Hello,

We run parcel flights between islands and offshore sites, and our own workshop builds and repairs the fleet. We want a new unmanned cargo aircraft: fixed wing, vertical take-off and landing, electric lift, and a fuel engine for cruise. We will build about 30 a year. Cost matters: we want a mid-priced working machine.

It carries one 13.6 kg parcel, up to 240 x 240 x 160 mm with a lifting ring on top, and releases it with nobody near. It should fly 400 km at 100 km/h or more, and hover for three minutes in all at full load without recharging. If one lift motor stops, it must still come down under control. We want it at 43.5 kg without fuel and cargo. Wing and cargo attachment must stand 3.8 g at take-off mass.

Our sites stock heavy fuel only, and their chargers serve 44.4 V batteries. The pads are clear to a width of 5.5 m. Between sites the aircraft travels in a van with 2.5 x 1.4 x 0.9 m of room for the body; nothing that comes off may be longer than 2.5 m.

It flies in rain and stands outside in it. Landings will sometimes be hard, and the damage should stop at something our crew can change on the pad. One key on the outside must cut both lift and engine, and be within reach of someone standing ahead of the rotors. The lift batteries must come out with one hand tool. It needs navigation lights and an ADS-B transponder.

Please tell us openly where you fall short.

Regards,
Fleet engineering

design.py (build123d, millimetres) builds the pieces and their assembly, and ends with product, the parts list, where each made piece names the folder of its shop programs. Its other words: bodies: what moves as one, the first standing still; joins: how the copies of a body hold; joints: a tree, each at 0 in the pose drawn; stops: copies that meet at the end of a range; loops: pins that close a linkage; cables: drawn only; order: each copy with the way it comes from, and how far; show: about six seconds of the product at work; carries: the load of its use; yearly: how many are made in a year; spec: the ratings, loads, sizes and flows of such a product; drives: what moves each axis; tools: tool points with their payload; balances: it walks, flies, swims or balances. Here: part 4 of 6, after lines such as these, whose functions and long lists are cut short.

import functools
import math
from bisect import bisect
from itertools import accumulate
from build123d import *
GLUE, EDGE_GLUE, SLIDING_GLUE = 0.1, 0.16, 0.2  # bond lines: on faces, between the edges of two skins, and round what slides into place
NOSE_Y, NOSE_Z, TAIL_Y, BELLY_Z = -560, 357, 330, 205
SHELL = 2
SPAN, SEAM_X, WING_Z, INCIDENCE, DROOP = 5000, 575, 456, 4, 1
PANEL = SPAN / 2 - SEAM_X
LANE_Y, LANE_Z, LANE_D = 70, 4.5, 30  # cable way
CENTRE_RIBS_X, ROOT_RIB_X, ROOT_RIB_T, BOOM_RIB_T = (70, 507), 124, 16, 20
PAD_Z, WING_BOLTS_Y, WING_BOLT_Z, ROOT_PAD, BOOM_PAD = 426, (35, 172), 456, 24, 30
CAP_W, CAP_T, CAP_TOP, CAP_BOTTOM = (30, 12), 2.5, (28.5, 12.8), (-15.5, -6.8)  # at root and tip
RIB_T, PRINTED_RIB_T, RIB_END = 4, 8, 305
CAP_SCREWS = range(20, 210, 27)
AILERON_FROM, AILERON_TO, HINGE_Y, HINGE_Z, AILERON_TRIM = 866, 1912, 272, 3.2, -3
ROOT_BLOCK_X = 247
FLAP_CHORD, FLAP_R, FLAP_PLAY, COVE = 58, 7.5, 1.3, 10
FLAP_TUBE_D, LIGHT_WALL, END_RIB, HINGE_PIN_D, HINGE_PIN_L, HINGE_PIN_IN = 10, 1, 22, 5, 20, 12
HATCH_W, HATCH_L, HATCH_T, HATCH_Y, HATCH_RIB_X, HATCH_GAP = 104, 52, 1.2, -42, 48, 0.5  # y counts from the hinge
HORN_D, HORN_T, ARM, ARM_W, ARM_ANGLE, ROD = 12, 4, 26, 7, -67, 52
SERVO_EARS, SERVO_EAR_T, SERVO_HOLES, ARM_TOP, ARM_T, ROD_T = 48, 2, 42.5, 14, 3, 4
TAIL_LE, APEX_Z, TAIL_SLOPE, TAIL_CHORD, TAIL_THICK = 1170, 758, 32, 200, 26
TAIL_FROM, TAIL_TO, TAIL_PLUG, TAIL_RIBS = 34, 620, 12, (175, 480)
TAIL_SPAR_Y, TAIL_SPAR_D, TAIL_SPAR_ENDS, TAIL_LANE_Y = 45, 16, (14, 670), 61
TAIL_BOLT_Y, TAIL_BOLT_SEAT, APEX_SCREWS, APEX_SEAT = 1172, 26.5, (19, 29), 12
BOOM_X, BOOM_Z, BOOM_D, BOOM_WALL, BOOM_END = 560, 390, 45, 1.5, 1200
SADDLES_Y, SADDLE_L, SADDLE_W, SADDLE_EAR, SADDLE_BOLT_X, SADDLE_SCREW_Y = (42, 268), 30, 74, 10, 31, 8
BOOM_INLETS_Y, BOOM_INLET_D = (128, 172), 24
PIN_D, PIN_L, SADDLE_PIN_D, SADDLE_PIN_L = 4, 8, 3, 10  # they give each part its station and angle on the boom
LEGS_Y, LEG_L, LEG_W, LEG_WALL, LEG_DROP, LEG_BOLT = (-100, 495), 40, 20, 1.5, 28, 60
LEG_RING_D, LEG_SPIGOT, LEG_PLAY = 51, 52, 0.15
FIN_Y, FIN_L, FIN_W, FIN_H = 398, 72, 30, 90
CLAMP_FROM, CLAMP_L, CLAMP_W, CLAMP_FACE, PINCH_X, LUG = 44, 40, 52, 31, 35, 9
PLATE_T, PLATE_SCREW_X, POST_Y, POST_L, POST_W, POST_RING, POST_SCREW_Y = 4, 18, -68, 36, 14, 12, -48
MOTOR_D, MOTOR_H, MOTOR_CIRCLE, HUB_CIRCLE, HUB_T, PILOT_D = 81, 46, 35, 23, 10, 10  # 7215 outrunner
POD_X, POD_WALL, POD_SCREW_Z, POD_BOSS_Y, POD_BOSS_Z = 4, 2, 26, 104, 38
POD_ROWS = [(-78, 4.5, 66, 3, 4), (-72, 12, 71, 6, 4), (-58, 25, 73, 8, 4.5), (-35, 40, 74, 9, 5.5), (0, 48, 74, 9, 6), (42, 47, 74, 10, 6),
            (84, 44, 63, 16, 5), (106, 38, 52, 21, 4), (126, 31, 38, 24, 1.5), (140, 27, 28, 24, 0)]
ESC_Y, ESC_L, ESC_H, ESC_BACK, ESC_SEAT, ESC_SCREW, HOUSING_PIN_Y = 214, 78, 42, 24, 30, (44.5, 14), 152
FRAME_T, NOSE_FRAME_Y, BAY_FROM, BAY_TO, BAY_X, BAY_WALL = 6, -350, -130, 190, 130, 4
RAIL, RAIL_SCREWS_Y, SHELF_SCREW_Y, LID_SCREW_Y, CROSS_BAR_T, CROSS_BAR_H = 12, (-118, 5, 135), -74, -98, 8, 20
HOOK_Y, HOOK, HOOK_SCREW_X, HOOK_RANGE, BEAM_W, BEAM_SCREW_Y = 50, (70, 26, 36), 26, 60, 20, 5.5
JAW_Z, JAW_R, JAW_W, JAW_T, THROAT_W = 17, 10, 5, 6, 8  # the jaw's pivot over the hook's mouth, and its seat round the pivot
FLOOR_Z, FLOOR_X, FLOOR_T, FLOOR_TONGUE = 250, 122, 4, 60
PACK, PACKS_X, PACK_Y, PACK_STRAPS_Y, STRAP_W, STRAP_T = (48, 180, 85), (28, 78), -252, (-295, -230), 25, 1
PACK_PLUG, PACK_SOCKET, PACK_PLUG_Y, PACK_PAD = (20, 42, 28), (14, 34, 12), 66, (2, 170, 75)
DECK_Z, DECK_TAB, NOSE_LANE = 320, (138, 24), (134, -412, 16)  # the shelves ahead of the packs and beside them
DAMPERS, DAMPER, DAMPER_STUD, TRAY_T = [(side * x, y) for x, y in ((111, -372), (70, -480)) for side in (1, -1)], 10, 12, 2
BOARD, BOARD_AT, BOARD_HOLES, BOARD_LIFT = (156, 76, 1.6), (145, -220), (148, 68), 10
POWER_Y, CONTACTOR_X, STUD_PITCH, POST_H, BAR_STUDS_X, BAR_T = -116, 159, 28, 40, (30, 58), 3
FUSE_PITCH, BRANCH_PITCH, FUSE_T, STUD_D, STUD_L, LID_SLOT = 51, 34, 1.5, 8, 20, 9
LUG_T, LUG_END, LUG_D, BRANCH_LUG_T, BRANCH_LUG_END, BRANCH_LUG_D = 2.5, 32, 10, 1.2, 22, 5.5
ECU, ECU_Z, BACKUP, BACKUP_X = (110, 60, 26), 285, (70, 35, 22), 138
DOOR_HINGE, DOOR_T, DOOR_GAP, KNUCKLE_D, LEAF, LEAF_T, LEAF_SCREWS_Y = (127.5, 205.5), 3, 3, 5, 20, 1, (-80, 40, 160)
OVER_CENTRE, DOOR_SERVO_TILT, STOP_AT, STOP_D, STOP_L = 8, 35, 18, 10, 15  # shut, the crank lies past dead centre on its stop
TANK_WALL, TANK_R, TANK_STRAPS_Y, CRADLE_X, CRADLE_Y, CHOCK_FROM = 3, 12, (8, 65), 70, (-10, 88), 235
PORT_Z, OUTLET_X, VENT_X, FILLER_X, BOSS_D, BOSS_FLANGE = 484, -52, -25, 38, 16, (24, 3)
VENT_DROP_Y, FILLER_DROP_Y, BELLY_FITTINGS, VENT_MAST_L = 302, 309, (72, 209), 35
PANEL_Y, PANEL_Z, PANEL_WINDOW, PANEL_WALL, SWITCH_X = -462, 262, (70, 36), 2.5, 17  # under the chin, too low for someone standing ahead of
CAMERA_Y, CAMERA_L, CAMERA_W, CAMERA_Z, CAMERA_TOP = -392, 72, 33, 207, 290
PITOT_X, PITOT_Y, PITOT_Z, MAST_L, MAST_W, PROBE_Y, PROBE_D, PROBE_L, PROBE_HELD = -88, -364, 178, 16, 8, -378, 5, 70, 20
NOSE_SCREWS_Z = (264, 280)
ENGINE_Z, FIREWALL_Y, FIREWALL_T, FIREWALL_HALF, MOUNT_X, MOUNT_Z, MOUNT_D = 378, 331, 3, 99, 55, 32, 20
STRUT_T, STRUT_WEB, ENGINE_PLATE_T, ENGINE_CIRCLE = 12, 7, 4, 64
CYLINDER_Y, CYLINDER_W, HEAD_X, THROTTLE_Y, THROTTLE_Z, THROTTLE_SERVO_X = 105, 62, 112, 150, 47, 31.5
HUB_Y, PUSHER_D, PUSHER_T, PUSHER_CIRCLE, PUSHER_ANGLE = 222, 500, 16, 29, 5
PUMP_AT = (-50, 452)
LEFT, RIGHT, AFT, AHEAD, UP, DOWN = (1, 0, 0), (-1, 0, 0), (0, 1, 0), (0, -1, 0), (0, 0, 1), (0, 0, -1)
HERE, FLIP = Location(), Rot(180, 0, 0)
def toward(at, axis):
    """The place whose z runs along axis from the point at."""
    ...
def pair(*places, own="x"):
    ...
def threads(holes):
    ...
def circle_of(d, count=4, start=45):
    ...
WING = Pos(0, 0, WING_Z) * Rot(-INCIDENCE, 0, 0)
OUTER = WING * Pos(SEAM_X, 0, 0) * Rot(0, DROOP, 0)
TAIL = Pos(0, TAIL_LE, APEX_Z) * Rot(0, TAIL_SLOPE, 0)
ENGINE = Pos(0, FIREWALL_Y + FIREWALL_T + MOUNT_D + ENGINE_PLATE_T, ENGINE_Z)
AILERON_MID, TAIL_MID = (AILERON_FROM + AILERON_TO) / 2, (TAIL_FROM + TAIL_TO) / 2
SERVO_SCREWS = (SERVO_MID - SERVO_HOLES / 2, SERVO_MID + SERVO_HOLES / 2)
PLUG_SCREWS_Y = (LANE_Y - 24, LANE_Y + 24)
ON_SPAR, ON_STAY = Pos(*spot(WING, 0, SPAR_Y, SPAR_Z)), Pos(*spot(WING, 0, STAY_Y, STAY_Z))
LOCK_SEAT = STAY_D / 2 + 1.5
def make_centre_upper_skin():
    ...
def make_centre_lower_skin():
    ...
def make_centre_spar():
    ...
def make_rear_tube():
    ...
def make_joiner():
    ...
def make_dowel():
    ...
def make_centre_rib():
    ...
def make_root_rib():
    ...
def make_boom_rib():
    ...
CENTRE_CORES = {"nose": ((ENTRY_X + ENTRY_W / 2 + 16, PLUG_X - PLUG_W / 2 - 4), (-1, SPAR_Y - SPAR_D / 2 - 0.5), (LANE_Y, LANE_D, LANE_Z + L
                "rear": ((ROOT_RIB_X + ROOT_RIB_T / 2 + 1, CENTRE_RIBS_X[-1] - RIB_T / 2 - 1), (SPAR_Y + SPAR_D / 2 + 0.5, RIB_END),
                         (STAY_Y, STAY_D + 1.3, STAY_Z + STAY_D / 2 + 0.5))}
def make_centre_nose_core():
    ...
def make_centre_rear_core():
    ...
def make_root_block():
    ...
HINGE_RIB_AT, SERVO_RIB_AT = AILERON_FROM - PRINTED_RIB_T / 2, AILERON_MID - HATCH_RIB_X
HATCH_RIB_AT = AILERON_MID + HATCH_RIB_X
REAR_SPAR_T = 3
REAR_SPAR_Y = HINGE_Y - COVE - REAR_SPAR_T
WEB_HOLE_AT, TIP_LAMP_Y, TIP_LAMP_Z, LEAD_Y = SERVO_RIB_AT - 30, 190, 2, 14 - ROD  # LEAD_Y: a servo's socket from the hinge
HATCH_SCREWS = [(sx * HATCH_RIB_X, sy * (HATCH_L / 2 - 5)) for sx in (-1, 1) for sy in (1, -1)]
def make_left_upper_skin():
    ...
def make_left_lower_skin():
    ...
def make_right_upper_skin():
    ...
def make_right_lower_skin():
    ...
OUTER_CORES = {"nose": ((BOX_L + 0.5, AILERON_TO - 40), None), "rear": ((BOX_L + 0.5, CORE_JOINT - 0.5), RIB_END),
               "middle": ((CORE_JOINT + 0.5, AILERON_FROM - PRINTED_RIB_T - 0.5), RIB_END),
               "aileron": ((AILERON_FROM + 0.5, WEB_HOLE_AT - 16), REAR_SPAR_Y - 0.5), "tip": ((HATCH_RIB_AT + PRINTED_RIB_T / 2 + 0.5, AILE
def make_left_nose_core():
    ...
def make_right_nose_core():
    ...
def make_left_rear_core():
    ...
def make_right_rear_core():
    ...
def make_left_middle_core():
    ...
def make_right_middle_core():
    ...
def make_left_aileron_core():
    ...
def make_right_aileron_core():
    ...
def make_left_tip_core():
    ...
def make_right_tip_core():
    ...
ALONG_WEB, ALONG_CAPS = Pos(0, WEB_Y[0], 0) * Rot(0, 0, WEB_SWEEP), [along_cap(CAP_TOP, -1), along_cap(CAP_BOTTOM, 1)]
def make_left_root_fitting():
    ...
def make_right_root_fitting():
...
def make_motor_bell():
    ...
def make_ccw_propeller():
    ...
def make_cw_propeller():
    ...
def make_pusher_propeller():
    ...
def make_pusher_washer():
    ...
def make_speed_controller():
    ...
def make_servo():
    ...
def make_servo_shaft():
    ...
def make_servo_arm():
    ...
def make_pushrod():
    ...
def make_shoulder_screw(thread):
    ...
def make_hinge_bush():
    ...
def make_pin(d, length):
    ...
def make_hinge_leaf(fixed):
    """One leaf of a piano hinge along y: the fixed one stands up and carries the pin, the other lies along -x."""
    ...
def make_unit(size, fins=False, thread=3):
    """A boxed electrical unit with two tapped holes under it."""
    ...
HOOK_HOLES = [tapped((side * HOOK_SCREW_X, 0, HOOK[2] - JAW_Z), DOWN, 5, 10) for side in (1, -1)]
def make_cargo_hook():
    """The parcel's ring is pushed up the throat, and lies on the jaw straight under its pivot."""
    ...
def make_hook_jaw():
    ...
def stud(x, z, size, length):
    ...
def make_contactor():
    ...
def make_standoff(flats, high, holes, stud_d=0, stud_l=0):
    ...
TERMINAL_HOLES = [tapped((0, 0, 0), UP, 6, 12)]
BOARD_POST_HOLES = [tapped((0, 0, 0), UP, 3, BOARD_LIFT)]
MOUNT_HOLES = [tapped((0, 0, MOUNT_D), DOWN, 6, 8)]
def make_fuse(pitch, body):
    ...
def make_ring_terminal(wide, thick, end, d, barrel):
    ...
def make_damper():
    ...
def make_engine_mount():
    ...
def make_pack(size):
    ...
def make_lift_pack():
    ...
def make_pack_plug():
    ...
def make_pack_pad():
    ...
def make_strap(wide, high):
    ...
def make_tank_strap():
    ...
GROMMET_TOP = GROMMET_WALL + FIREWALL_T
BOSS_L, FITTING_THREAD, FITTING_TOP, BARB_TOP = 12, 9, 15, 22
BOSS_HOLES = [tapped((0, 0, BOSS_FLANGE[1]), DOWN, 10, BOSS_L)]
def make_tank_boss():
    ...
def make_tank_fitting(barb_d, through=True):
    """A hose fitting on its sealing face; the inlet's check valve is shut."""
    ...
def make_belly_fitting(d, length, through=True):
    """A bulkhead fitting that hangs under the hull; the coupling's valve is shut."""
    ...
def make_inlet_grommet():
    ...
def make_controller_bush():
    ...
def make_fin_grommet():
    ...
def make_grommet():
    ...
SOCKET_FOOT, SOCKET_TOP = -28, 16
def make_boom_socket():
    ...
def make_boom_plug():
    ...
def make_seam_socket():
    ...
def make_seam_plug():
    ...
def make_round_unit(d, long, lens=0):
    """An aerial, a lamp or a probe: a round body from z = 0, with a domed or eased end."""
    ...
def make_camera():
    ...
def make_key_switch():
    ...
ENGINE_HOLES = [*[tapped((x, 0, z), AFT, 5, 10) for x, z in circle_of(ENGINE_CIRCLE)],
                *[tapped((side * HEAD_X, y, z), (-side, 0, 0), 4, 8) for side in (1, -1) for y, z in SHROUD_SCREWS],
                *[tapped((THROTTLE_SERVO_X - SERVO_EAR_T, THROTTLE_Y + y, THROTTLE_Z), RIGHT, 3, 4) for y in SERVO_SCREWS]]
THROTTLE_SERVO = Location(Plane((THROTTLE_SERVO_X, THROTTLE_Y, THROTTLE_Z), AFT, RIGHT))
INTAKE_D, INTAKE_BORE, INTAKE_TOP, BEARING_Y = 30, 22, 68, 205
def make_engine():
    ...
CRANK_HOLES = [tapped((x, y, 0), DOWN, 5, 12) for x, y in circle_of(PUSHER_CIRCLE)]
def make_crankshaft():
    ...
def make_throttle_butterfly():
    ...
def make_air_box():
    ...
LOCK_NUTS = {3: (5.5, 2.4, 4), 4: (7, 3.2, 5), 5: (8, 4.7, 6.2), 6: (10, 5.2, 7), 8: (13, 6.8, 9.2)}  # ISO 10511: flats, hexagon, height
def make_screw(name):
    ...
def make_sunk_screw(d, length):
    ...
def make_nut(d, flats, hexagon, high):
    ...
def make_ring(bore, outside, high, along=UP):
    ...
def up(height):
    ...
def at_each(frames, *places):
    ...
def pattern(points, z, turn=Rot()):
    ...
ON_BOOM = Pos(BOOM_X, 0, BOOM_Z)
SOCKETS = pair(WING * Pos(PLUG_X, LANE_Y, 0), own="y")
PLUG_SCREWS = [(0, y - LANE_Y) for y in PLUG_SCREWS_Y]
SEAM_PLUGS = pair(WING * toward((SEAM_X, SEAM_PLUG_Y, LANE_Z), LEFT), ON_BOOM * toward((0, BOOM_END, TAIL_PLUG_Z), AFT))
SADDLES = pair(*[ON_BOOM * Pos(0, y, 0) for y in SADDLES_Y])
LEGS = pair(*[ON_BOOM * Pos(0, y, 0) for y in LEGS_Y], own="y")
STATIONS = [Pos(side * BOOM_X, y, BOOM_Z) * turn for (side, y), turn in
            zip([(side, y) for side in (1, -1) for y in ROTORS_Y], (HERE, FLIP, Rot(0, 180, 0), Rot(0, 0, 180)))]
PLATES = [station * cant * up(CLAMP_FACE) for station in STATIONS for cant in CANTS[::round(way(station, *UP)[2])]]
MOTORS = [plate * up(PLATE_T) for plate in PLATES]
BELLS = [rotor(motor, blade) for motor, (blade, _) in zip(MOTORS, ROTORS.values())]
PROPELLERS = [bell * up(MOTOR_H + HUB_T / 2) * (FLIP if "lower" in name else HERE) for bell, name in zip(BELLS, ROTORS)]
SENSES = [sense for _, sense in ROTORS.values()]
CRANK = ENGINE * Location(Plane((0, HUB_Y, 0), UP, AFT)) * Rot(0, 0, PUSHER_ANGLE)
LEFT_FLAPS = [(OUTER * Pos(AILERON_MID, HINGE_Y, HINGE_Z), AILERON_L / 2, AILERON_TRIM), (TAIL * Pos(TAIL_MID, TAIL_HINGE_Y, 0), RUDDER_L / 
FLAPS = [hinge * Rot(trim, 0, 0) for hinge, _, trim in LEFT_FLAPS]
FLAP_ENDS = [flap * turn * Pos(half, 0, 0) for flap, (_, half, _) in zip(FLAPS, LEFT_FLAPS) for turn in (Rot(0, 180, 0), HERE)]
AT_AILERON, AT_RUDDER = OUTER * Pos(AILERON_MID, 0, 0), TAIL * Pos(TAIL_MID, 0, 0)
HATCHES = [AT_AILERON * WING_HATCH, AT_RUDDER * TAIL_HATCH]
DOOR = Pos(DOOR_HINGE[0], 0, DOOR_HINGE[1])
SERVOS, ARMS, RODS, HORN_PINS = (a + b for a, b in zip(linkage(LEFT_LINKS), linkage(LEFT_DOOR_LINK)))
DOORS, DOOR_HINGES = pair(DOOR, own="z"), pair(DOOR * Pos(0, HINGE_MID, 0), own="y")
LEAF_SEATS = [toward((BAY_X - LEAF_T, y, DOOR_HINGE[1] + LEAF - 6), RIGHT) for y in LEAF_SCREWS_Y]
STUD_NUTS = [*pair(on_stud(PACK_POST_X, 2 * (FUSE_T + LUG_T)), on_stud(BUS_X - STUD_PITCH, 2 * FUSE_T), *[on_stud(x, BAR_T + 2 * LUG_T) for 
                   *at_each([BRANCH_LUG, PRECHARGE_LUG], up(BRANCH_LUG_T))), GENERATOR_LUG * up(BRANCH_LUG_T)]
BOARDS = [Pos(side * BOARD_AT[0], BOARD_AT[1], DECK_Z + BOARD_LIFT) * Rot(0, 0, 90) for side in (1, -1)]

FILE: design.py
ON_HOOK = Pos(0, HOOK_Y, PAD_Z - RAIL - HOOK[2] + JAW_Z)
SWITCHES, ON_BELLY = pair(Pos(SWITCH_X, PANEL_Y, PANEL_Z)), pair(Pos(*BELLY_FITTINGS, BELLY_Z))
ON_BOSSES = at_each(TANK_PORTS, up(BOSS_FLANGE[1]))
PACKS = pair(*[Pos(x, PACK_Y, FLOOR_Z) for x in PACKS_X])
ON_ECU = Location(Plane((0, BAY_TO + FRAME_T, ECU_Z), LEFT, AFT))
ON_PUMP = Location(Plane((PUMP_AT[0], FIREWALL_Y, PUMP_AT[1]), LEFT, AHEAD))
FIREWALL_BACK = FIREWALL_Y + FIREWALL_T
AERIAL_H, LAMP_L = 40, 18


def under(place, size, sheet):
    """The screws that hold a boxed unit on a sheet."""
    return [place * Pos(*h["at"]) * up(-sheet) * FLIP for h in unit_holes(size)]


def handed(place, *names):
    return {f"{side} {name}": [at] for side, at in zip(("Left", "Right"), pair(place)) for name in names}


PLACES = {
    "Centre upper skin": [WING], "Centre lower skin": [WING],
    "Centre spar": [ON_SPAR], "Rear tube": [ON_STAY],
    **{f"Centre {which} core": pair(WING * Pos(sum(stations) / 2, 0, 0)) for which, (stations, *_) in CENTRE_CORES.items()},
    "Centre rib": pair(*[WING * Pos(x, 0, 0) for x in CENTRE_RIBS_X]),
    "Root rib": pair(Pos(ROOT_RIB_X, 0, 0)), "Boom rib": pair(Pos(BOOM_X, 0, 0)), "Root block": pair(WING * Pos(ROOT_BLOCK_X, 0, 0)),
    "Boom socket": SOCKETS, "Boom plug": at_each(SOCKETS, up(SOCKET_FOOT)),
    "Socket screw": pair(*[WING * toward((CENTRE_RIBS_X[-1] + RIB_T / 2, y, LANE_Z), LEFT) for y in PLUG_SCREWS_Y]),
    "Plug screw": at_each(SOCKETS, *pattern(PLUG_SCREWS, SOCKET_FOOT - 13, FLIP)),
    "Wing bolt": pair(*[Pos(ROOT_RIB_X, y, WING_BOLT_Z) for y in WING_BOLTS_Y]),
    "Lock screw": pair(ON_STAY * Pos(BOOM_X, 0, LOCK_SEAT)),

    **handed(OUTER, "upper skin", "lower skin", "root box", "root fitting", *(f"{which} core" for which in OUTER_CORES)), **handed(HERE, "root fairing"),
    "Joiner": pair(ON_SPAR * Pos(SEAM_X, 0, 0), own="y"), "Dowel": pair(ON_STAY * Pos(SEAM_X, 0, 0), own="y"),
    "Seam socket": SEAM_PLUGS, "Seam plug": SEAM_PLUGS,
    "Hinge rib": pair(OUTER * Pos(HINGE_RIB_AT, 0, 0)), "Wing servo rib": pair(OUTER * Pos(SERVO_RIB_AT, 0, 0)),
    "Wing hatch rib": pair(OUTER * Pos(HATCH_RIB_AT, 0, 0)), "Tip rib": pair(OUTER * Pos((PANEL + AILERON_TO) / 2, 0, 0)),
    "Tip lamp": pair(OUTER * toward((PANEL + 4 - LAMP_L, TIP_LAMP_Y, TIP_LAMP_Z), LEFT)),
    "Spar web": pair(OUTER * ALONG_WEB, own="y"), "Spar cap": pair(*at_each([OUTER], *ALONG_CAPS), own="y"),
    "Spar screw": pair(*at_each(at_each([OUTER], *ALONG_CAPS), *[Pos(s, 0, CAP_T / 2) for s in CAP_SCREWS])),
    "Rear spar": pair(OUTER * Pos(0, REAR_SPAR_Y + REAR_SPAR_T / 2, 0), own="y"),

    "Aileron skin": pair(FLAPS[0], FLAPS[0] * Rot(0, 180, 0)), "Ruddervator skin": pair(FLAPS[1], FLAPS[1] * Rot(0, 180, 0)),
    "Aileron tube": pair(FLAPS[0]), "Ruddervator tube": pair(FLAPS[1]), "Horn": pair(*FLAPS), "End rib": pair(*FLAP_ENDS, own="z"),
    "Hinge pin": pair(*at_each(FLAP_ENDS, toward((-HINGE_PIN_IN, 0, 0), LEFT))),
    "Hinge bush": pair(*at_each(FLAP_ENDS, toward((FLAP_PLAY, 0, 0), RIGHT))),
    "Hinge fork": pair(*[hinge for hinge, _, _ in LEFT_FLAPS]),
    **handed(AT_AILERON, "wing hatch"), **handed(AT_RUDDER, "tail hatch"), "Hatch screw": pair(*at_each(HATCHES, *pattern(HATCH_SCREWS, -HATCH_T, FLIP))),
    "Servo": SERVOS, "Servo arm": ARMS, "Pushrod": RODS, "Arm screw": at_each(ARMS, Pos(ARM, 0, ARM_TOP)),
    "Horn screw": HORN_PINS, "Horn nut": at_each(HORN_PINS[:4], up(-HORN_T) * FLIP),
    "Servo screw": at_each(SERVOS[:4], *[Pos(x, 0, SERVO_EAR_T) for x in SERVO_SCREWS]),

    "Tail upper skin": pair(AT_RUDDER), "Tail lower skin": pair(AT_RUDDER), "Tail core": pair(AT_RUDDER),
    "Tail spar": pair(TAIL * Pos(0, TAIL_SPAR_Y, 0), own="y"), "Tail rear spar": pair(TAIL * Pos(TAIL_MID, TAIL_BOX - REAR_SPAR_T / 2, 0)),
    "Tail rib": pair(*[TAIL * Pos(x, 0, 0) for x in TAIL_RIBS]), "Tail servo rib": pair(TAIL * Pos(TAIL_SERVO_RIB_AT, 0, 0)),
    "Tail hatch rib": pair(TAIL * Pos(TAIL_MID + HATCH_RIB_X, 0, 0)),
    "Apex": [Pos(0, TAIL_LE, APEX_Z)], "Beacon": [toward((0, TAIL_LE + 10, APEX_Z), AHEAD)],
    "Tail lamp": [toward((0, TAIL_LE + TAIL_LAMP_Y, APEX_Z), AFT)],
    "Apex screw": pair(*[TAIL * Pos(s, TAIL_SPAR_Y, APEX_SEAT) for s in APEX_SCREWS]), **handed(ON_BOOM, "tail fitting"),
    "Tail bolt": pair(ON_BOOM * toward((TAIL_BOLT_SEAT, TAIL_BOLT_Y, 0), LEFT)), "Tail nut": pair(ON_BOOM * toward((-TAIL_BOLT_SEAT, TAIL_BOLT_Y, 0), RIGHT)),

    "Boom": pair(ON_BOOM, own="z"), "Boom bung": pair(ON_BOOM), "Saddle": SADDLES, "Saddle cap": SADDLES,
    "Saddle screw": at_each(SADDLES, *pattern([(0, side * SADDLE_SCREW_Y) for side in (1, -1)], SADDLE_SEAT, FLIP)),
    "Saddle pin": at_each(SADDLES[::2], up(BOOM_D / 2 - 3)),
    **{f"{name} pin": at_each(frames, toward((-x, y, 0), LEFT)) for name, frames, x, y in (
        ("Leg", LEGS, LEG_RING_D / 2, 0), ("Clamp", STATIONS, CLAMP_W / 2, CLAMP_PIN_Y), ("Housing", STATIONS, ESC_SEAT - 2, HOUSING_PIN_Y))},
    "Cap screw": at_each(SADDLES, *pattern([(side * SADDLE_BOLT_X, 0) for side in (1, -1)], -SADDLE_EAR, FLIP)),
    "Inlet grommet": pair(*[ON_BOOM * Pos(0, y, 0) * Rot(0, -90, 0) for y in BOOM_INLETS_Y]), "Fin grommet": pair(ON_BOOM * Pos(0, FIN_Y, 0)),
    "Controller bush": pair(*[ON_BOOM * Pos(0, y, 0) * Rot(0, turn, 0) for y in ESC_HOLES_Y for turn in (90, -90)]),
    "Leg socket": LEGS, "Leg": at_each(LEGS, up(-LEG_DROP)), "Foot": at_each(LEGS, up(-BOOM_Z)),
    "Leg bolt": at_each(LEGS, toward((LEG_W / 2, 0, -LEG_BOLT), LEFT)), "Leg nut": at_each(LEGS, toward((-LEG_W / 2, 0, -LEG_BOLT), RIGHT)),
    "Fin": pair(ON_BOOM * Pos(0, FIN_Y, 0)), "Satellite aerial": pair(ON_BOOM * Pos(0, FIN_Y + FIN_AERIAL_Y, FIN_H - 2 - GLUE - AERIAL_H)),

    "Motor clamp": STATIONS, "Nose post": STATIONS, "Controller housing": STATIONS,
    "Front outer shell": STATIONS[::2], "Front inner shell": STATIONS[::2], "Rear outer shell": STATIONS[1::2], "Rear inner shell": STATIONS[1::2],
    "Pinch screw": at_each(STATIONS, *[Pos(PINCH_X, y, LUG) for y in CLAMP_SCREWS_Y]),
    "Pod nose screw": at_each(STATIONS, *[toward((POD_X, POD_ROWS[0][0], side * POD_SCREW_Z), AHEAD) for side in (1, -1)]),
    "Pod screw": at_each(STATIONS, *[toward((POD_X + 3, POD_BOSS_Y, side * POD_BOSS_Z), LEFT) for side in (1, -1)]),
    "Speed controller": at_each(STATIONS, *ESC_SEATS), "Controller screw": at_each(at_each(STATIONS, *ESC_SEATS), *pattern(ESC_SCREWS, 2)),
    "Motor plate": PLATES, "Plate screw": at_each(MOTORS, *pattern(PLATE_SCREWS, 0)),
    "Motor stator": MOTORS, "Motor bell": BELLS, "Motor screw": at_each(PLATES, *pattern(circle_of(MOTOR_CIRCLE), 0, FLIP)),
    "CCW propeller": [place for place, sense in zip(PROPELLERS, SENSES) if sense > 0],
    "CW propeller": [place for place, sense in zip(PROPELLERS, SENSES) if sense < 0],
    "Propeller washer": at_each(BELLS, up(MOTOR_H + HUB_T)), "Propeller screw": at_each(BELLS, *pattern(circle_of(HUB_CIRCLE), MOTOR_H + HUB_T + 2)),

    **{name: [HERE] for name in ("Hull", "Cover", "Cover seal", "Left nose tab", "Left side tab", "Right nose tab", "Right side tab", "Rear tab", "Nose frame", "Front frame",
                                 "Rear frame", "Battery floor", "Avionics tray", "Power shelf", "Terminal lid", "Link guard", "Switch panel", "Camera housing",
                                 "Pitot mast", "Tank", "Firewall")},
    "Latch insert": at_each(LATCHES, up(-INSERT_SUNK)), "Latch washer": LATCHES, "Latch screw": at_each(LATCHES, up(0.8)),
    "Rear tab screw": [toward((x, FIREWALL_BACK, z), AFT) for x, z in REAR_TAB_SCREWS],
    "Bay wall": pair(Pos(BAY_X + BAY_WALL / 2, 0, 0)), "Wing rail": pair(Pos(ROOT_RIB_X, 0, PAD_Z - RAIL / 2)),
    "Cross bar": [Pos(0, BAY_TO - CROSS_BAR_T / 2, z) for _, z in MOUNTS[:2]], "Cross bar screw": [toward((x, BAY_TO - CROSS_BAR_T, z), AHEAD) for x, z in MOUNTS],
    "Rail screw": pair(*[toward((BAY_X + BAY_WALL, y, PAD_Z - RAIL / 2), LEFT) for y in RAIL_SCREWS_Y]),
    "Hook beam": [Pos(0, HOOK_Y, PAD_Z - RAIL / 2)], "Beam screw": pair(*[toward((BAY_X + BAY_WALL, y, PAD_Z - RAIL / 2), LEFT) for y in BEAM_SCREWS_Y]),
    "Cargo hook": [ON_HOOK], "Hook jaw": [ON_HOOK], "Hook screw": pair(Pos(HOOK_SCREW_X, HOOK_Y, PAD_Z)),
    "Guard screw": [toward((x, BAY_FROM - FRAME_T, z), AHEAD) for x, z in GUARD_SCREWS],

    "Cargo door": DOORS, "Fixed leaf": DOOR_HINGES, "Door leaf": DOOR_HINGES, "Door horn": pair(DOOR * Pos(0, DOOR_HORN_Y, 0), own="y"),
    "Leaf screw": pair(*LEAF_SEATS), "Leaf nut": pair(*at_each(LEAF_SEATS, up(-LEAF_T - BAY_WALL) * FLIP)),
    "Door screw": pair(*at_each([DOOR], *pattern(DOOR_LEAF_SCREWS, DOOR_T / 2 + LEAF_T))),
    "Door stop": DOOR_STOPS, "Stop screw": at_each(DOOR_STOPS, up(-FRAME_T) * FLIP),
    "Door horn screw": pair(*at_each([DOOR], *pattern(DOOR_HORN_SCREWS, -DOOR_T / 2, FLIP))),
    "Door servo screw": at_each(SERVOS[4:], *[Pos(x, 0, SERVO_EAR_T) for x in SERVO_SCREWS]),
    "Door servo nut": at_each(SERVOS[4:], *[Pos(x, 0, -FRAME_T) * FLIP for x in SERVO_SCREWS]),

    "Lift pack": PACKS, "Pack plug": at_each(PACKS, Pos(0, PACK_PLUG_Y, PACK[2])),
    "Pack pad": pair(Pos(sum(PACKS_X) / 2, PACK_Y, FLOOR_Z + PACK[2] / 2)),
    "Pack strap": pair(*[Pos(sum(PACKS_X) / 2, y, FLOOR_Z + (PACK[2] - FLOOR_T) / 2) for y in PACK_STRAPS_Y]),
    "Backup pack": pair(Location(Plane((BACKUP_X, NOSE_FRAME_Y, BACKUP_Z), UP, AFT))),
    "Backup strap": pair(Pos(BACKUP_X, NOSE_FRAME_Y + (BACKUP[2] - FRAME_T) / 2, BACKUP_Z) * Rot(90, 0, 0)),
    "Board shelf": pair(up(DECK_Z - FLOOR_T / 2), own="z"), "Nose shelf": [up(DECK_Z - FLOOR_T / 2)],
    "Damper": pattern(DAMPERS, DECK_Z), "Damper nut": pattern(DAMPERS, DECK_Z - FLOOR_T, FLIP), "Tray nut": pattern(DAMPERS, TRAY_Z + TRAY_T),
    **{name: [Pos(x, y, TRAY_Z + TRAY_T)] for name, (x, y, _) in AVIONICS.items()}, "Avionics screw": pattern(AVIONICS_SCREWS, TRAY_Z, FLIP),
    "Shelf screw": pattern(SHELF_SCREWS, SHELF_Z), "Lid screw": pattern(LID_SCREWS, LID_SEAT), "Power board": BOARDS,

    "Board post": at_each(BOARDS, *pattern(BOARD_SCREWS, -BOARD_LIFT)), "Board screw": at_each(BOARDS, *pattern(BOARD_SCREWS, BOARD[2])),
    "Board post screw": at_each(BOARDS, *pattern(BOARD_SCREWS, -BOARD_LIFT - FLOOR_T, FLIP)),
    "Contactor": pair(Pos(CONTACTOR_X, POWER_Y, SHELF_Z), own="y"), "Contactor screw": pattern(CONTACTOR_SCREWS, PAD_Z, FLIP),
    "Terminal post": pattern(POSTS, SHELF_Z), "Terminal screw": pattern(POSTS, PAD_Z, FLIP), "Negative bar": [on_stud(0, 0)],
    "Main fuse": pair(on_stud(PACK_POST_X, FUSE_T), own="y"), "Branch fuse": pair(on_stud(PACK_POST_X, 0, 90), own="y"),
    "Ring terminal": pair(*LUGS.values(), own="y"), "Stud nut": STUD_NUTS,
    "Branch terminal": [*at_each([*pair(BRANCH_LUG, own="y"), GROUND_LUG], FLIP, HERE), *pair(PRECHARGE_LUG, own="y"), GENERATOR_LUG],
    "Arming switch": SWITCHES[:1], "Master switch": SWITCHES[1:], "Switch nut": at_each(SWITCHES, up(PANEL_WALL)),
    "Camera": [Pos(0, CAMERA_Y, CAMERA_SEAT)], "Pitot probe": [toward((PITOT_X, PROBE_Y, PITOT_Z), AHEAD)],
    "Nose screw": [toward((x, NOSE_FRAME_Y, z), AFT) for x in (0, PITOT_X) for z in NOSE_SCREWS_Z],

    "Tank cradle": pair(Pos(CRADLE_X, 0, 0)), "Tank chock": pair(Pos(CRADLE_X, 0, 0)), "Tank strap": [Pos(0, y, 0) for y in TANK_STRAPS_Y],
    "Tank boss": TANK_PORTS, **{name: [place] for name, place in zip(("Tank outlet", "Tank vent", "Tank inlet"), ON_BOSSES)},
    "Filler coupling": ON_BELLY[:1], "Vent mast": ON_BELLY[1:], "Belly nut": at_each(ON_BELLY, up(SHELL)),
    "Grommet": [toward((x, FIREWALL_BACK - GROMMET_TOP, z), AFT) for x, z in FIREWALL_LANES],
    "Engine controller": [ON_ECU], "Engine controller screw": under(ON_ECU, ECU, FRAME_T),
    "Fuel pump": [ON_PUMP], "Pump screw": under(ON_PUMP, PUMP, FIREWALL_T),
    "Engine strut": pair(Pos(MOUNT_X, BAY_TO + FRAME_T, ENGINE_Z)),
    "Engine mount": [toward((x, FIREWALL_BACK, z), AFT) for x, z in MOUNTS], "Mount screw": [toward((x, ENGINE.position.Y, z), AFT) for x, z in MOUNTS],
    "Engine plate": [ENGINE], "Engine": [ENGINE], "Engine screw": [ENGINE * toward((x, -ENGINE_PLATE_T, z), AHEAD) for x, z in circle_of(ENGINE_CIRCLE)],
    "Cooling shroud": pair(ENGINE, own="z"), "Shroud screw": pair(*[ENGINE * toward((HEAD_X + SHROUD_WALL, y, z), LEFT) for y, z in SHROUD_SCREWS]),
    "Air box": [ENGINE * Pos(0, THROTTLE_Y, INTAKE_TOP)], "Throttle butterfly": [ENGINE * Pos(0, THROTTLE_Y, THROTTLE_Z)],
    "Throttle servo": [ENGINE * THROTTLE_SERVO], "Throttle servo shaft": [ENGINE * THROTTLE_SERVO],
    "Throttle screw": [ENGINE * THROTTLE_SERVO * Pos(x, 0, 0) * FLIP for x in SERVO_SCREWS],
    "Crankshaft": [CRANK], "Pusher propeller": [CRANK * up(PUSHER_T / 2) * FLIP], "Pusher washer": [CRANK * up(PUSHER_T)],
    "Pusher screw": at_each([CRANK], *pattern(circle_of(PUSHER_CIRCLE), PUSHER_T + PLATE_T)),
}


def placed(piece, name):
    return [place * piece for place in PLACES[name]]


def copies(*names, share=0, of=1):
    """The names of all copies of pieces, or of one equal share of each: a side, a corner, a rotor."""
    counts = {name: len(PLACES[name]) // of for name in names}
    return [f"{name}-{share * count + k + 1}" for name, count in counts.items() for k in range(count)]


def place_of(copy):
    name, number = copy.rsplit("-", 1)
    return PLACES[name][int(number) - 1]


# ---------------------------------------------------------------- Pieces

PANEL_CORES = [f"{which} core" for which in OUTER_CORES]
ALUMINIUM, WHITE, IVORY, GREY, BLACK = "aluminium 6061-T6", "#f2f2f0", "#e9e5d8", "#5c6064", "#17181a"
MADE = {
    ("PC", f"{WHITE} plastic"): ["Centre upper skin", "Centre lower skin", "Left upper skin", "Left lower skin", "Right upper skin", "Right lower skin",
                                 "Tail upper skin", "Tail lower skin", "Aileron skin", "Ruddervator skin", "Cover"],
    ("PC", f"{GREY} plastic"): ["Hull"],
    ("HDPE", "#e6e2d2 plastic"): ["Tank"],
    ("foam", "#e8e4d0 foam"): ["Centre nose core", "Centre rear core", *(f"{side} {core}" for side in ("Left", "Right") for core in PANEL_CORES), "Tail core"],
    ("plywood", "plywood"): ["Centre rib", "Spar web", "Rear spar", "Tail rib", "Tail rear spar", "Nose frame", "Front frame", "Rear frame", "Bay wall",
                             "Battery floor", "Board shelf", "Nose shelf"],
    ("PA12", f"{IVORY} plastic"): ["Left root box", "Right root box", "Hinge rib", "Wing servo rib", "Wing hatch rib", "Tail servo rib", "Tail hatch rib",
                                   "End rib", "Horn", "Hinge fork", "Apex", "Left tail fitting", "Right tail fitting", "Boom bung", "Fin",
                                   "Front outer shell", "Front inner shell", "Rear outer shell", "Rear inner shell", "Controller housing",
                                   "Left nose tab", "Left side tab", "Right nose tab", "Right side tab", "Rear tab", "Tank cradle", "Tank chock",
                                   "Terminal lid", "Link guard"],
    ("PA12", f"{WHITE} plastic"): ["Left wing hatch", "Right wing hatch", "Left tail hatch", "Right tail hatch", "Left root fairing", "Right root fairing"],
    ("PA12", f"{GREY} plastic"): ["Switch panel"],
    ("PA12", f"{BLACK} plastic"): ["Root block", "Tip rib", "Foot", "Camera housing", "Pitot mast"],
    ("aluminium 5052-H32", "aluminium"): ["Cooling shroud"],
    (ALUMINIUM, "aluminium"): ["Rear tube", "Root rib", "Boom rib", "Aileron tube", "Ruddervator tube", "Tail spar", "Motor clamp", "Nose post", "Motor plate",
                               "Propeller washer", "Pusher washer", "Wing rail", "Cross bar", "Hook beam", "Door horn", "Avionics tray", "Firewall", "Engine strut",
                               "Engine plate", "Left root fitting", "Right root fitting"],
    ("aluminium 7075-T6", "aluminium"): ["Centre spar", "Joiner", "Dowel", "Spar cap"],
    (ALUMINIUM, f"{WHITE} paint"): ["Boom", "Leg socket"],
    (ALUMINIUM, f"{GREY} paint"): ["Cargo door"],
    (ALUMINIUM, f"{BLACK} paint"): ["Saddle", "Saddle cap", "Leg"],
    ("phenolic laminate", "#6b4423 plastic"): ["Power shelf"],
    ("copper", "copper"): ["Negative bar"],
    ("FR4", "green plastic"): ["Power board"],
}
# Machine screws without a lock nut go in with thread locker, but for those of the cover; tapping screws have a cross recess
STANDARD = {
    "ISO4762 M3x6": ["Board screw", "Throttle screw"],
    "ISO4762 M3x8": ["Avionics screw", "Board post screw", "Pump screw"],
    "ISO4762 M3x10": ["Socket screw"],
    "ISO4762 M3x12": ["Engine controller screw"],
    "ISO4762 M3x16": ["Door servo screw"],
    "ISO4762 M3x20": ["Plug screw"],
    "ISO4762 M4x10": ["Motor screw"],
    "ISO4762 M4x12": ["Plate screw", "Shelf screw", "Lock screw"],
    "ISO4762 M4x16": ["Pinch screw", "Lid screw"],
    "ISO4762 M4x20": ["Propeller screw"],
    "ISO4762 M4x25": ["Beam screw"],
    "ISO4762 M5x10": ["Contactor screw"],
    "ISO4762 M5x12": ["Stop screw", "Engine screw"],
    "ISO4762 M5x16": ["Saddle screw"],
    "ISO4762 M5x20": ["Cap screw", "Hook screw"],
    "ISO4762 M5x30": ["Pusher screw"],
    "ISO4762 M5x65": ["Tail bolt"],
    "ISO4762 M6x10": ["Mount screw"],
    "ISO4762 M6x12": ["Terminal screw"],
    "ISO4762 M6x25": ["Cross bar screw"],
    "ISO4762 M6x40": ["Wing bolt"],
    "ISO10642 M3x10": ["Spar screw"],
    "ISO7380 M3x4": ["Door screw"],
    "ISO7380 M3x12": ["Leaf screw"],
    "ISO7380 M3x16": ["Pod nose screw"],
    "ISO7380 M4x8": ["Shroud screw"],
    "ISO7380 M4x10": ["Door horn screw"],
    "ISO7380 M4x12": ["Latch screw"],
    "ISO7380 M4x16": ["Rail screw"],
    "ISO7380 M4x30": ["Leg bolt"],
    "TAPPING 2.9x6.5": ["Hatch screw"],
    "TAPPING 2.9x9.5": ["Servo screw", "Pod screw", "Controller screw", "Rear tab screw", "Apex screw"],
    "TAPPING 2.9x13": ["Nose screw", "Guard screw"],
    "ISO10511 M3": ["Horn nut", "Leaf nut", "Door servo nut"],
    "ISO10511 M4": ["Leg nut", "Tray nut", "Damper nut"],
    "ISO7040 M5": ["Tail nut"],
    "ISO7040 M8": ["Stud nut"],
    "ISO4035 M12x1": ["Switch nut", "Belly nut"],
    "ISO7089 M4": ["Latch washer"],
    "INSERT M4x8": ["Latch insert"],
    "ISO2338 3x10": ["Saddle pin"],
    "ISO2338 4x8": ["Leg pin", "Clamp pin", "Housing pin"],
    "ISO2338 5x20": ["Hinge pin"],
}

if __name__ == "__main__":
    assembly = Compound(children=[
        *placed(make_centre_upper_skin(), "Centre upper skin"),  # Centre upper skin
        *placed(make_centre_lower_skin(), "Centre lower skin"),  # Centre lower skin
        *placed(make_centre_spar(), "Centre spar"),  # Centre spar
        *placed(make_rear_tube(), "Rear tube"),  # Rear tube
        *placed(make_centre_rib(), "Centre rib"),  # Centre rib
        *placed(make_centre_nose_core(), "Centre nose core"),  # Centre nose core
        *placed(make_centre_rear_core(), "Centre rear core"),  # Centre rear core
        *placed(make_root_rib(), "Root rib"),  # Root rib
        *placed(make_boom_rib(), "Boom rib"),  # Boom rib
        *placed(make_root_block(), "Root block"),  # Root block
        *placed(make_left_root_fairing(), "Left root fairing"),  # Left root fairing
        *placed(make_right_root_fairing(), "Right root fairing"),  # Right root fairing
        *placed(make_boom_socket(), "Boom socket"),  # Boom socket
        *placed(make_boom_plug(), "Boom plug"),  # Boom plug
        *placed(make_screw("ISO4762 M3x10"), "Socket screw"),  # Socket screw
        *placed(make_screw("ISO4762 M3x20"), "Plug screw"),  # Plug screw
        *placed(make_screw("ISO4762 M6x40"), "Wing bolt"),  # Wing bolt
        *placed(make_screw("ISO4762 M4x12"), "Lock screw"),  # Lock screw
        *placed(make_left_upper_skin(), "Left upper skin"),  # Left upper skin
        *placed(make_left_lower_skin(), "Left lower skin"),  # Left lower skin
        *placed(make_right_upper_skin(), "Right upper skin"),  # Right upper skin
        *placed(make_right_lower_skin(), "Right lower skin"),  # Right lower skin
        *placed(make_joiner(), "Joiner"),  # Joiner
        *placed(make_dowel(), "Dowel"),  # Dowel
        *placed(make_left_root_box(), "Left root box"),  # Left root box
        *placed(make_right_root_box(), "Right root box"),  # Right root box
        *placed(make_left_root_fitting(), "Left root fitting"),  # Left root fitting
        *placed(make_right_root_fitting(), "Right root fitting"),  # Right root fitting
        *placed(make_seam_socket(), "Seam socket"),  # Seam socket
        *placed(make_seam_plug(), "Seam plug"),  # Seam plug
        *placed(make_left_nose_core(), "Left nose core"),  # Left nose core
        *placed(make_left_rear_core(), "Left rear core"),  # Left rear core
        *placed(make_left_middle_core(), "Left middle core"),  # Left middle core
        *placed(make_left_aileron_core(), "Left aileron core"),  # Left aileron core
        *placed(make_left_tip_core(), "Left tip core"),  # Left tip core
        *placed(make_right_nose_core(), "Right nose core"),  # Right nose core
        *placed(make_right_rear_core(), "Right rear core"),  # Right rear core
        *placed(make_right_middle_core(), "Right middle core"),  # Right middle core
        *placed(make_right_aileron_core(), "Right aileron core"),  # Right aileron core
        *placed(make_right_tip_core(), "Right tip core"),  # Right tip core
        *placed(make_hinge_rib(), "Hinge rib"),  # Hinge rib
        *placed(make_wing_servo_rib(), "Wing servo rib"),  # Wing servo rib
        *placed(make_wing_hatch_rib(), "Wing hatch rib"),  # Wing hatch rib
        *placed(make_tip_rib(), "Tip rib"),  # Tip rib
        *placed(make_round_unit(8 - GLUE, LAMP_L, 3.5), "Tip lamp"),  # Tip lamp
        *placed(make_spar_web(), "Spar web"),  # Spar web
        *placed(make_spar_cap(), "Spar cap"),  # Spar cap
        *placed(make_sunk_screw(3, 10), "Spar screw"),  # Spar screw
        *placed(make_rear_spar(), "Rear spar"),  # Rear spar
        *placed(make_aileron_skin(), "Aileron skin"),  # Aileron skin
        *placed(make_ruddervator_skin(), "Ruddervator skin"),  # Ruddervator skin
        *placed(make_aileron_tube(), "Aileron tube"),  # Aileron tube
        *placed(make_ruddervator_tube(), "Ruddervator tube"),  # Ruddervator tube
        *placed(make_horn(), "Horn"),  # Horn
        *placed(make_end_rib(), "End rib"),  # End rib
        *placed(make_pin(HINGE_PIN_D, HINGE_PIN_L), "Hinge pin"),  # Hinge pin
        *placed(make_hinge_bush(), "Hinge bush"),  # Hinge bush
        *placed(make_hinge_fork(), "Hinge fork"),  # Hinge fork
        *placed(make_left_wing_hatch(), "Left wing hatch"),  # Left wing hatch
        *placed(make_right_wing_hatch(), "Right wing hatch"),  # Right wing hatch
        *placed(make_left_tail_hatch(), "Left tail hatch"),  # Left tail hatch
        *placed(make_right_tail_hatch(), "Right tail hatch"),  # Right tail hatch
        *placed(make_screw("TAPPING 2.9x6.5"), "Hatch screw"),  # Hatch screw
        *placed(make_servo(), "Servo"),  # Servo
        *placed(make_servo_arm(), "Servo arm"),  # Servo arm
        *placed(make_pushrod(), "Pushrod"),  # Pushrod
        *placed(make_shoulder_screw(ARM_T), "Arm screw"),  # Arm screw
        *placed(make_shoulder_screw(HORN_T + 6), "Horn screw"),  # Horn screw
        *placed(make_nut(3, *LOCK_NUTS[3]), "Horn nut"),  # Horn nut
        *placed(make_screw("TAPPING 2.9x9.5"), "Servo screw"),  # Servo screw
        *placed(make_tail_upper_skin(), "Tail upper skin"),  # Tail upper skin
        *placed(make_tail_lower_skin(), "Tail lower skin"),  # Tail lower skin
        *placed(make_tail_spar(), "Tail spar"),  # Tail spar
        *placed(make_tail_core(), "Tail core"),  # Tail core
        *placed(make_tail_rear_spar(), "Tail rear spar"),  # Tail rear spar
        *placed(make_tail_rib(), "Tail rib"),  # Tail rib
        *placed(make_tail_servo_rib(), "Tail servo rib"),  # Tail servo rib
        *placed(make_tail_hatch_rib(), "Tail hatch rib"),  # Tail hatch rib
        *placed(make_apex(), "Apex"),  # Apex
        *placed(make_screw("TAPPING 2.9x9.5"), "Apex screw"),  # Apex screw
        *placed(make_round_unit(BEACON_D - GLUE, LAMP_L + 4, 5.5), "Beacon"),  # Beacon
        *placed(make_round_unit(TAIL_LAMP_D - GLUE, LAMP_L, 3.5), "Tail lamp"),  # Tail lamp
        *placed(make_left_tail_fitting(), "Left tail fitting"),  # Left tail fitting
        *placed(make_right_tail_fitting(), "Right tail fitting"),  # Right tail fitting
        *placed(make_screw("ISO4762 M5x65"), "Tail bolt"),  # Tail bolt
        *placed(make_nut(5, *LOCK_NUTS[5]), "Tail nut"),  # Tail nut
        *placed(make_boom(), "Boom"),  # Boom
        *placed(make_boom_bung(), "Boom bung"),  # Boom bung
        *placed(make_saddle(), "Saddle"),  # Saddle
        *placed(make_saddle_cap(), "Saddle cap"),  # Saddle cap
        *placed(make_screw("ISO4762 M5x16"), "Saddle screw"),  # Saddle screw
        *placed(make_screw("ISO4762 M5x20"), "Cap screw"),  # Cap screw
        *placed(make_pin(SADDLE_PIN_D, SADDLE_PIN_L), "Saddle pin"),  # Saddle pin
        *placed(make_pin(PIN_D, PIN_L), "Leg pin"),  # Leg pin
        *placed(make_pin(PIN_D, PIN_L), "Clamp pin"),  # Clamp pin
        *placed(make_pin(PIN_D, PIN_L), "Housing pin"),  # Housing pin
        *placed(make_inlet_grommet(), "Inlet grommet"),  # Inlet grommet
        *placed(make_fin_grommet(), "Fin grommet"),  # Fin grommet
        *placed(make_controller_bush(), "Controller bush"),  # Controller bush
        *placed(make_leg_socket(), "Leg socket"),  # Leg socket
        *placed(make_leg(), "Leg"),  # Leg
        *placed(make_foot(), "Foot"),  # Foot
        *placed(make_screw("ISO7380 M4x30"), "Leg bolt"),  # Leg bolt
        *placed(make_nut(4, *LOCK_NUTS[4]), "Leg nut"),  # Leg nut
        *placed(make_fin(), "Fin"),  # Fin
        *placed(make_round_unit(FIN_W - 3.4, AERIAL_H), "Satellite aerial"),  # Satellite aerial
        *placed(make_motor_clamp(), "Motor clamp"),  # Motor clamp
        *placed(make_nose_post(), "Nose post"),  # Nose post
        *placed(make_controller_housing(), "Controller housing"),  # Controller housing
        *placed(make_front_outer_shell(), "Front outer shell"),  # Front outer shell
        *placed(make_front_inner_shell(), "Front inner shell"),  # Front inner shell
        *placed(make_rear_outer_shell(), "Rear outer shell"),  # Rear outer shell
        *placed(make_rear_inner_shell(), "Rear inner shell"),  # Rear inner shell
        *placed(make_screw("ISO4762 M4x16"), "Pinch screw"),  # Pinch screw
        *placed(make_screw("ISO7380 M3x16"), "Pod nose screw"),  # Pod nose screw
        *placed(make_screw("TAPPING 2.9x9.5"), "Pod screw"),  # Pod screw
        *placed(make_speed_controller(), "Speed controller"),  # Speed controller
        *placed(make_screw("TAPPING 2.9x9.5"), "Controller screw"),  # Controller screw
        *placed(make_motor_plate(), "Motor plate"),  # Motor plate
        *placed(make_screw("ISO4762 M4x12"), "Plate screw"),  # Plate screw
        *placed(make_motor_stator(), "Motor stator"),  # Motor stator
        *placed(make_motor_bell(), "Motor bell"),  # Motor bell
        *placed(make_screw("ISO4762 M4x10"), "Motor screw"),  # Motor screw
        *placed(make_ccw_propeller(), "CCW propeller"),  # CCW propeller
        *placed(make_cw_propeller(), "CW propeller"),  # CW propeller
        *placed(make_propeller_washer(), "Propeller washer"),  # Propeller washer
        *placed(make_screw("ISO4762 M4x20"), "Propeller screw"),  # Propeller screw
        *placed(make_hull(), "Hull"),  # Hull
        *placed(make_cover(), "Cover"),  # Cover
        *placed(make_cover_seal(), "Cover seal"),  # Cover seal
        *placed(make_left_nose_tab(), "Left nose tab"),  # Left nose tab
        *placed(make_left_side_tab(), "Left side tab"),  # Left side tab
        *placed(make_right_nose_tab(), "Right nose tab"),  # Right nose tab
        *placed(make_right_side_tab(), "Right side tab"),  # Right side tab
        *placed(make_rear_tab(), "Rear tab"),  # Rear tab
        *placed(make_nose_frame(), "Nose frame"),  # Nose frame
        *placed(make_front_frame(), "Front frame"),  # Front frame
        *placed(make_rear_frame(), "Rear frame"),  # Rear frame
        *placed(make_battery_floor(), "Battery floor"),  # Battery floor
        *placed(make_board_shelf(), "Board shelf"),  # Board shelf
        *placed(make_nose_shelf(), "Nose shelf"),  # Nose shelf
        *placed(make_avionics_tray(), "Avionics tray"),  # Avionics tray
        *placed(make_power_shelf(), "Power shelf"),  # Power shelf
        *placed(make_terminal_lid(), "Terminal lid"),  # Terminal lid
        *placed(make_switch_panel(), "Switch panel"),  # Switch panel
        *placed(make_camera_housing(), "Camera housing"),  # Camera housing
        *placed(make_pitot_mast(), "Pitot mast"),  # Pitot mast
        *placed(make_tank(), "Tank"),  # Tank
        *placed(make_firewall(), "Firewall"),  # Firewall
        *placed(make_ring(4, 5, 8, DOWN), "Latch insert"),  # Latch insert
        *placed(make_ring(4.3, 9, 0.8), "Latch washer"),  # Latch washer
        *placed(make_screw("ISO7380 M4x12"), "Latch screw"),  # Latch screw
        *placed(make_screw("TAPPING 2.9x9.5"), "Rear tab screw"),  # Rear tab screw
        *placed(make_bay_wall(), "Bay wall"),  # Bay wall
        *placed(make_wing_rail(), "Wing rail"),  # Wing rail
        *placed(make_cross_bar(), "Cross bar"),  # Cross bar
        *placed(make_screw("ISO4762 M6x25"), "Cross bar screw"),  # Cross bar screw
        *placed(make_screw("ISO7380 M4x16"), "Rail screw"),  # Rail screw
        *placed(make_hook_beam(), "Hook beam"),  # Hook beam
        *placed(make_screw("ISO4762 M4x25"), "Beam screw"),  # Beam screw
        *placed(make_cargo_hook(), "Cargo hook"),  # Cargo hook
        *placed(make_hook_jaw(), "Hook jaw"),  # Hook jaw
        *placed(make_screw("ISO4762 M5x20"), "Hook screw"),  # Hook screw
        *placed(make_link_guard(), "Link guard"),  # Link guard
        *placed(make_screw("TAPPING 2.9x13"), "Guard screw"),  # Guard screw
        *placed(make_cargo_door(), "Cargo door"),  # Cargo door
        *placed(make_hinge_leaf(True), "Fixed leaf"),  # Fixed leaf
        *placed(make_hinge_leaf(False), "Door leaf"),  # Door leaf
        *placed(make_door_horn(), "Door horn"),  # Door horn
        *placed(make_screw("ISO7380 M3x12"), "Leaf screw"),  # Leaf screw
        *placed(make_nut(3, *LOCK_NUTS[3]), "Leaf nut"),  # Leaf nut
        *placed(make_screw("ISO7380 M3x4"), "Door screw"),  # Door screw
        *placed(make_ring(5, STOP_D, STOP_L), "Door stop"),  # Door stop
        *placed(make_screw("ISO4762 M5x12"), "Stop screw"),  # Stop screw
        *placed(make_screw("ISO7380 M4x10"), "Door horn screw"),  # Door horn screw
        *placed(make_screw("ISO4762 M3x16"), "Door servo screw"),  # Door servo screw
        *placed(make_nut(3, *LOCK_NUTS[3]), "Door servo nut"),  # Door servo nut
        *placed(make_lift_pack(), "Lift pack"),  # Lift pack
        *placed(make_pack_plug(), "Pack plug"),  # Pack plug
        *placed(make_pack_pad(), "Pack pad"),  # Pack pad
        *placed(make_strap(2 * PACK[0] + PACK_PAD[0], PACK[2] + FLOOR_T), "Pack strap"),  # Pack strap
        *placed(make_pack(BACKUP), "Backup pack"),  # Backup pack
        *placed(make_strap(BACKUP[1], BACKUP[2] + FRAME_T), "Backup strap"),  # Backup strap
        *placed(make_damper(), "Damper"),  # Damper
        *placed(make_nut(4, *LOCK_NUTS[4]), "Damper nut"),  # Damper nut
        *placed(make_nut(4, *LOCK_NUTS[4]), "Tray nut"),  # Tray nut
        *placed(make_unit(AVIONICS["Vision computer"][2], fins=True), "Vision computer"),  # Vision computer
        *placed(make_unit(AVIONICS["Autopilot"][2]), "Autopilot"),  # Autopilot
        *placed(make_unit(AVIONICS["Data radio"][2]), "Data radio"),  # Data radio
        *placed(make_unit(AVIONICS["Transponder"][2]), "Transponder"),  # Transponder
        *placed(make_screw("ISO4762 M3x8"), "Avionics screw"),  # Avionics screw
        *placed(make_screw("ISO4762 M4x12"), "Shelf screw"),  # Shelf screw
        *placed(make_screw("ISO4762 M4x16"), "Lid screw"),  # Lid screw
        *placed(make_power_board(), "Power board"),  # Power board
        *placed(make_standoff(5.5, BOARD_LIFT, BOARD_POST_HOLES), "Board post"),  # Board post
        *placed(make_screw("ISO4762 M3x6"), "Board screw"),  # Board screw
        *placed(make_screw("ISO4762 M3x8"), "Board post screw"),  # Board post screw
        *placed(make_contactor(), "Contactor"),  # Contactor
        *placed(make_screw("ISO4762 M5x10"), "Contactor screw"),  # Contactor screw
        *placed(make_standoff(18, POST_H, TERMINAL_HOLES, STUD_D, STUD_L), "Terminal post"),  # Terminal post
        *placed(make_screw("ISO4762 M6x12"), "Terminal screw"),  # Terminal screw
        *placed(make_fuse(FUSE_PITCH, 26), "Main fuse"),  # Main fuse
        *placed(make_fuse(BRANCH_PITCH, 14), "Branch fuse"),  # Branch fuse
        *placed(make_negative_bar(), "Negative bar"),  # Negative bar
        *placed(make_ring_terminal(16, LUG_T, LUG_END, LUG_D, 14), "Ring terminal"),  # Ring terminal
        *placed(make_ring_terminal(14, BRANCH_LUG_T, BRANCH_LUG_END, BRANCH_LUG_D, 8), "Branch terminal"),  # Branch terminal
        *placed(make_nut(STUD_D, *LOCK_NUTS[STUD_D]), "Stud nut"),  # Stud nut
        *placed(make_key_switch(), "Arming switch"),  # Arming switch
        *placed(make_key_switch(), "Master switch"),  # Master switch
        *placed(make_nut(12, 18, 6, 6), "Switch nut"),  # Switch nut
        *placed(make_camera(), "Camera"),  # Camera
        *placed(make_round_unit(PROBE_D, PROBE_L, 2), "Pitot probe"),  # Pitot probe
        *placed(make_screw("TAPPING 2.9x13"), "Nose screw"),  # Nose screw
        *placed(make_tank_cradle(), "Tank cradle"),  # Tank cradle
        *placed(make_tank_chock(), "Tank chock"),  # Tank chock
        *placed(make_tank_strap(), "Tank strap"),  # Tank strap
        *placed(make_tank_boss(), "Tank boss"),  # Tank boss
        *placed(make_tank_fitting(6), "Tank outlet"),  # Tank outlet
        *placed(make_tank_fitting(5), "Tank vent"),  # Tank vent
        *placed(make_tank_fitting(6, through=False), "Tank inlet"),  # Tank inlet
        *placed(make_belly_fitting(14, 14, through=False), "Filler coupling"),  # Filler coupling
        *placed(make_belly_fitting(6, VENT_MAST_L), "Vent mast"),  # Vent mast
        *placed(make_nut(12, 18, 6, 6), "Belly nut"),  # Belly nut
        *placed(make_grommet(), "Grommet"),  # Grommet
        *placed(make_unit(ECU, fins=True), "Engine controller"),  # Engine controller

        *placed(make_screw("ISO4762 M3x12"), "Engine controller screw"),  # Engine controller screw
        *placed(make_unit(PUMP), "Fuel pump"),  # Fuel pump
        *placed(make_screw("ISO4762 M3x8"), "Pump screw"),  # Pump screw
        *placed(make_engine_strut(), "Engine strut"),  # Engine strut
        *placed(make_engine_mount(), "Engine mount"),  # Engine mount
        *placed(make_screw("ISO4762 M6x10"), "Mount screw"),  # Mount screw
        *placed(make_engine_plate(), "Engine plate"),  # Engine plate
        *placed(make_engine(), "Engine"),  # Engine
        *placed(make_screw("ISO4762 M5x12"), "Engine screw"),  # Engine screw
        *placed(make_cooling_shroud(), "Cooling shroud"),  # Cooling shroud
        *placed(make_screw("ISO7380 M4x8"), "Shroud screw"),  # Shroud screw
        *placed(make_air_box(), "Air box"),  # Air box
        *placed(make_throttle_butterfly(), "Throttle butterfly"),  # Throttle butterfly
        *placed(make_servo(), "Throttle servo"),  # Throttle servo
        *placed(make_servo_shaft(), "Throttle servo shaft"),  # Throttle servo shaft
        *placed(make_screw("ISO4762 M3x6"), "Throttle screw"),  # Throttle screw
        *placed(make_crankshaft(), "Crankshaft"),  # Crankshaft
        *placed(make_pusher_propeller(), "Pusher propeller"),  # Pusher propeller
        *placed(make_pusher_washer(), "Pusher washer"),  # Pusher washer
        *placed(make_screw("ISO4762 M5x30"), "Pusher screw"),  # Pusher screw
    ])

MOTOR = "brushless outrunner motor 7215, 150 rpm/V, 12S, 4.6 kW peak, two ball bearings"
SERVO = "brushless servo 15 mm, 6 to 8.4 V, 2.4 N m, steel gears, position sensor, keyed socket in its case"
RELEASE = "cargo release hook for 60 kg with self-latching rotary jaw, gear motor 7.4 V 2 A and load switch"
TWIN = "heavy-fuel two-stroke flat twin engine, 70 cc, 4 kW, with injection, silencer and 500 W starter motor and generator"
HINGE = "piano hinge 40 x 270, aluminium"
DARK, CARBON = f"{BLACK} plastic", "#3a3b3d plastic"
# what it is sold as, material, finish, grams, threads
UNITS = {
    "Motor stator": (MOTOR, "aluminium", "copper", 370, threads(MOTOR_HOLES)),
    "Motor bell": (MOTOR, "aluminium", "#b9b6ad paint", 230, threads(BELL_HOLES)),
    "CCW propeller": ("carbon propeller 25 x 11 inch, counter-clockwise", "carbon fibre", CARBON, 85, []),
    "CW propeller": ("carbon propeller 25 x 11 inch, clockwise", "carbon fibre", CARBON, 85, []),
    "Speed controller": ("brushless speed controller 12S 120 A with heat sink", "aluminium", DARK, 130, []),
    "Engine": (TWIN, "aluminium", "aluminium", 2900, threads(ENGINE_HOLES)),
    "Crankshaft": (TWIN, "steel", "steel", 450, threads(CRANK_HOLES)),
    "Throttle butterfly": (TWIN, "brass", "brass", 12, []),
    "Air box": ("engine air filter box with a push-on neck for a 30 mm intake", "PA6", f"{WHITE} plastic", 90, []),
    "Pusher propeller": ("carbon pusher propeller 20 x 19 inch", "carbon fibre", DARK, 120, []),
    "Engine mount": ("rubber-metal mount 20 x 20, M6 stud and M6 socket", "steel and rubber", "black rubber", 22, [stud(0, 0, 6, -18), *threads(MOUNT_HOLES)]),
    "Engine controller": ("engine control unit 44.4 V 40 W with supply for pump and throttle, 500 W rectifier and two 12S charging outputs", "aluminium", "aluminium", 260,
                          threads(unit_holes(ECU))),
    "Fuel pump": ("fuel pump 12 V 12 W with filter and 3 bar regulator", "aluminium", DARK, 90, threads(unit_holes(PUMP))),
    "Tank boss": ("spin-weld tank boss, M10 x 1, flange 24", "HDPE", "#e6e2d2 plastic", 2.2, threads(BOSS_HOLES)),
    **{name: (f"{sold}, M10 x 1, with FKM seal and hose clip", "brass", "brass", grams, [stud(0, 0, 10, -FITTING_THREAD)]) for name, sold, grams in (
        ("Tank outlet", "screw-in tank fitting with pick-up hose and clunk, 3 mm bore", 15), ("Tank vent", "screw-in tank vent with riser and roll-over float, 3 mm bore", 14),
        ("Tank inlet", "screw-in hose fitting with check valve", 13))},
    "Filler coupling": ("dry-break fuel coupling, bulkhead M12 x 1, with hose clip", "aluminium", "aluminium", 12, [stud(0, 0, 12, 12)]),
    "Vent mast": ("fuel vent tube with flame screen, bulkhead M12 x 1, with hose clip", "aluminium", "aluminium", 7, [stud(0, 0, 12, 12)]),
    "Cargo hook": (RELEASE, "aluminium", DARK, 130, threads(HOOK_HOLES)),
    "Hook jaw": (RELEASE, "hardened steel", "steel", 14, []),
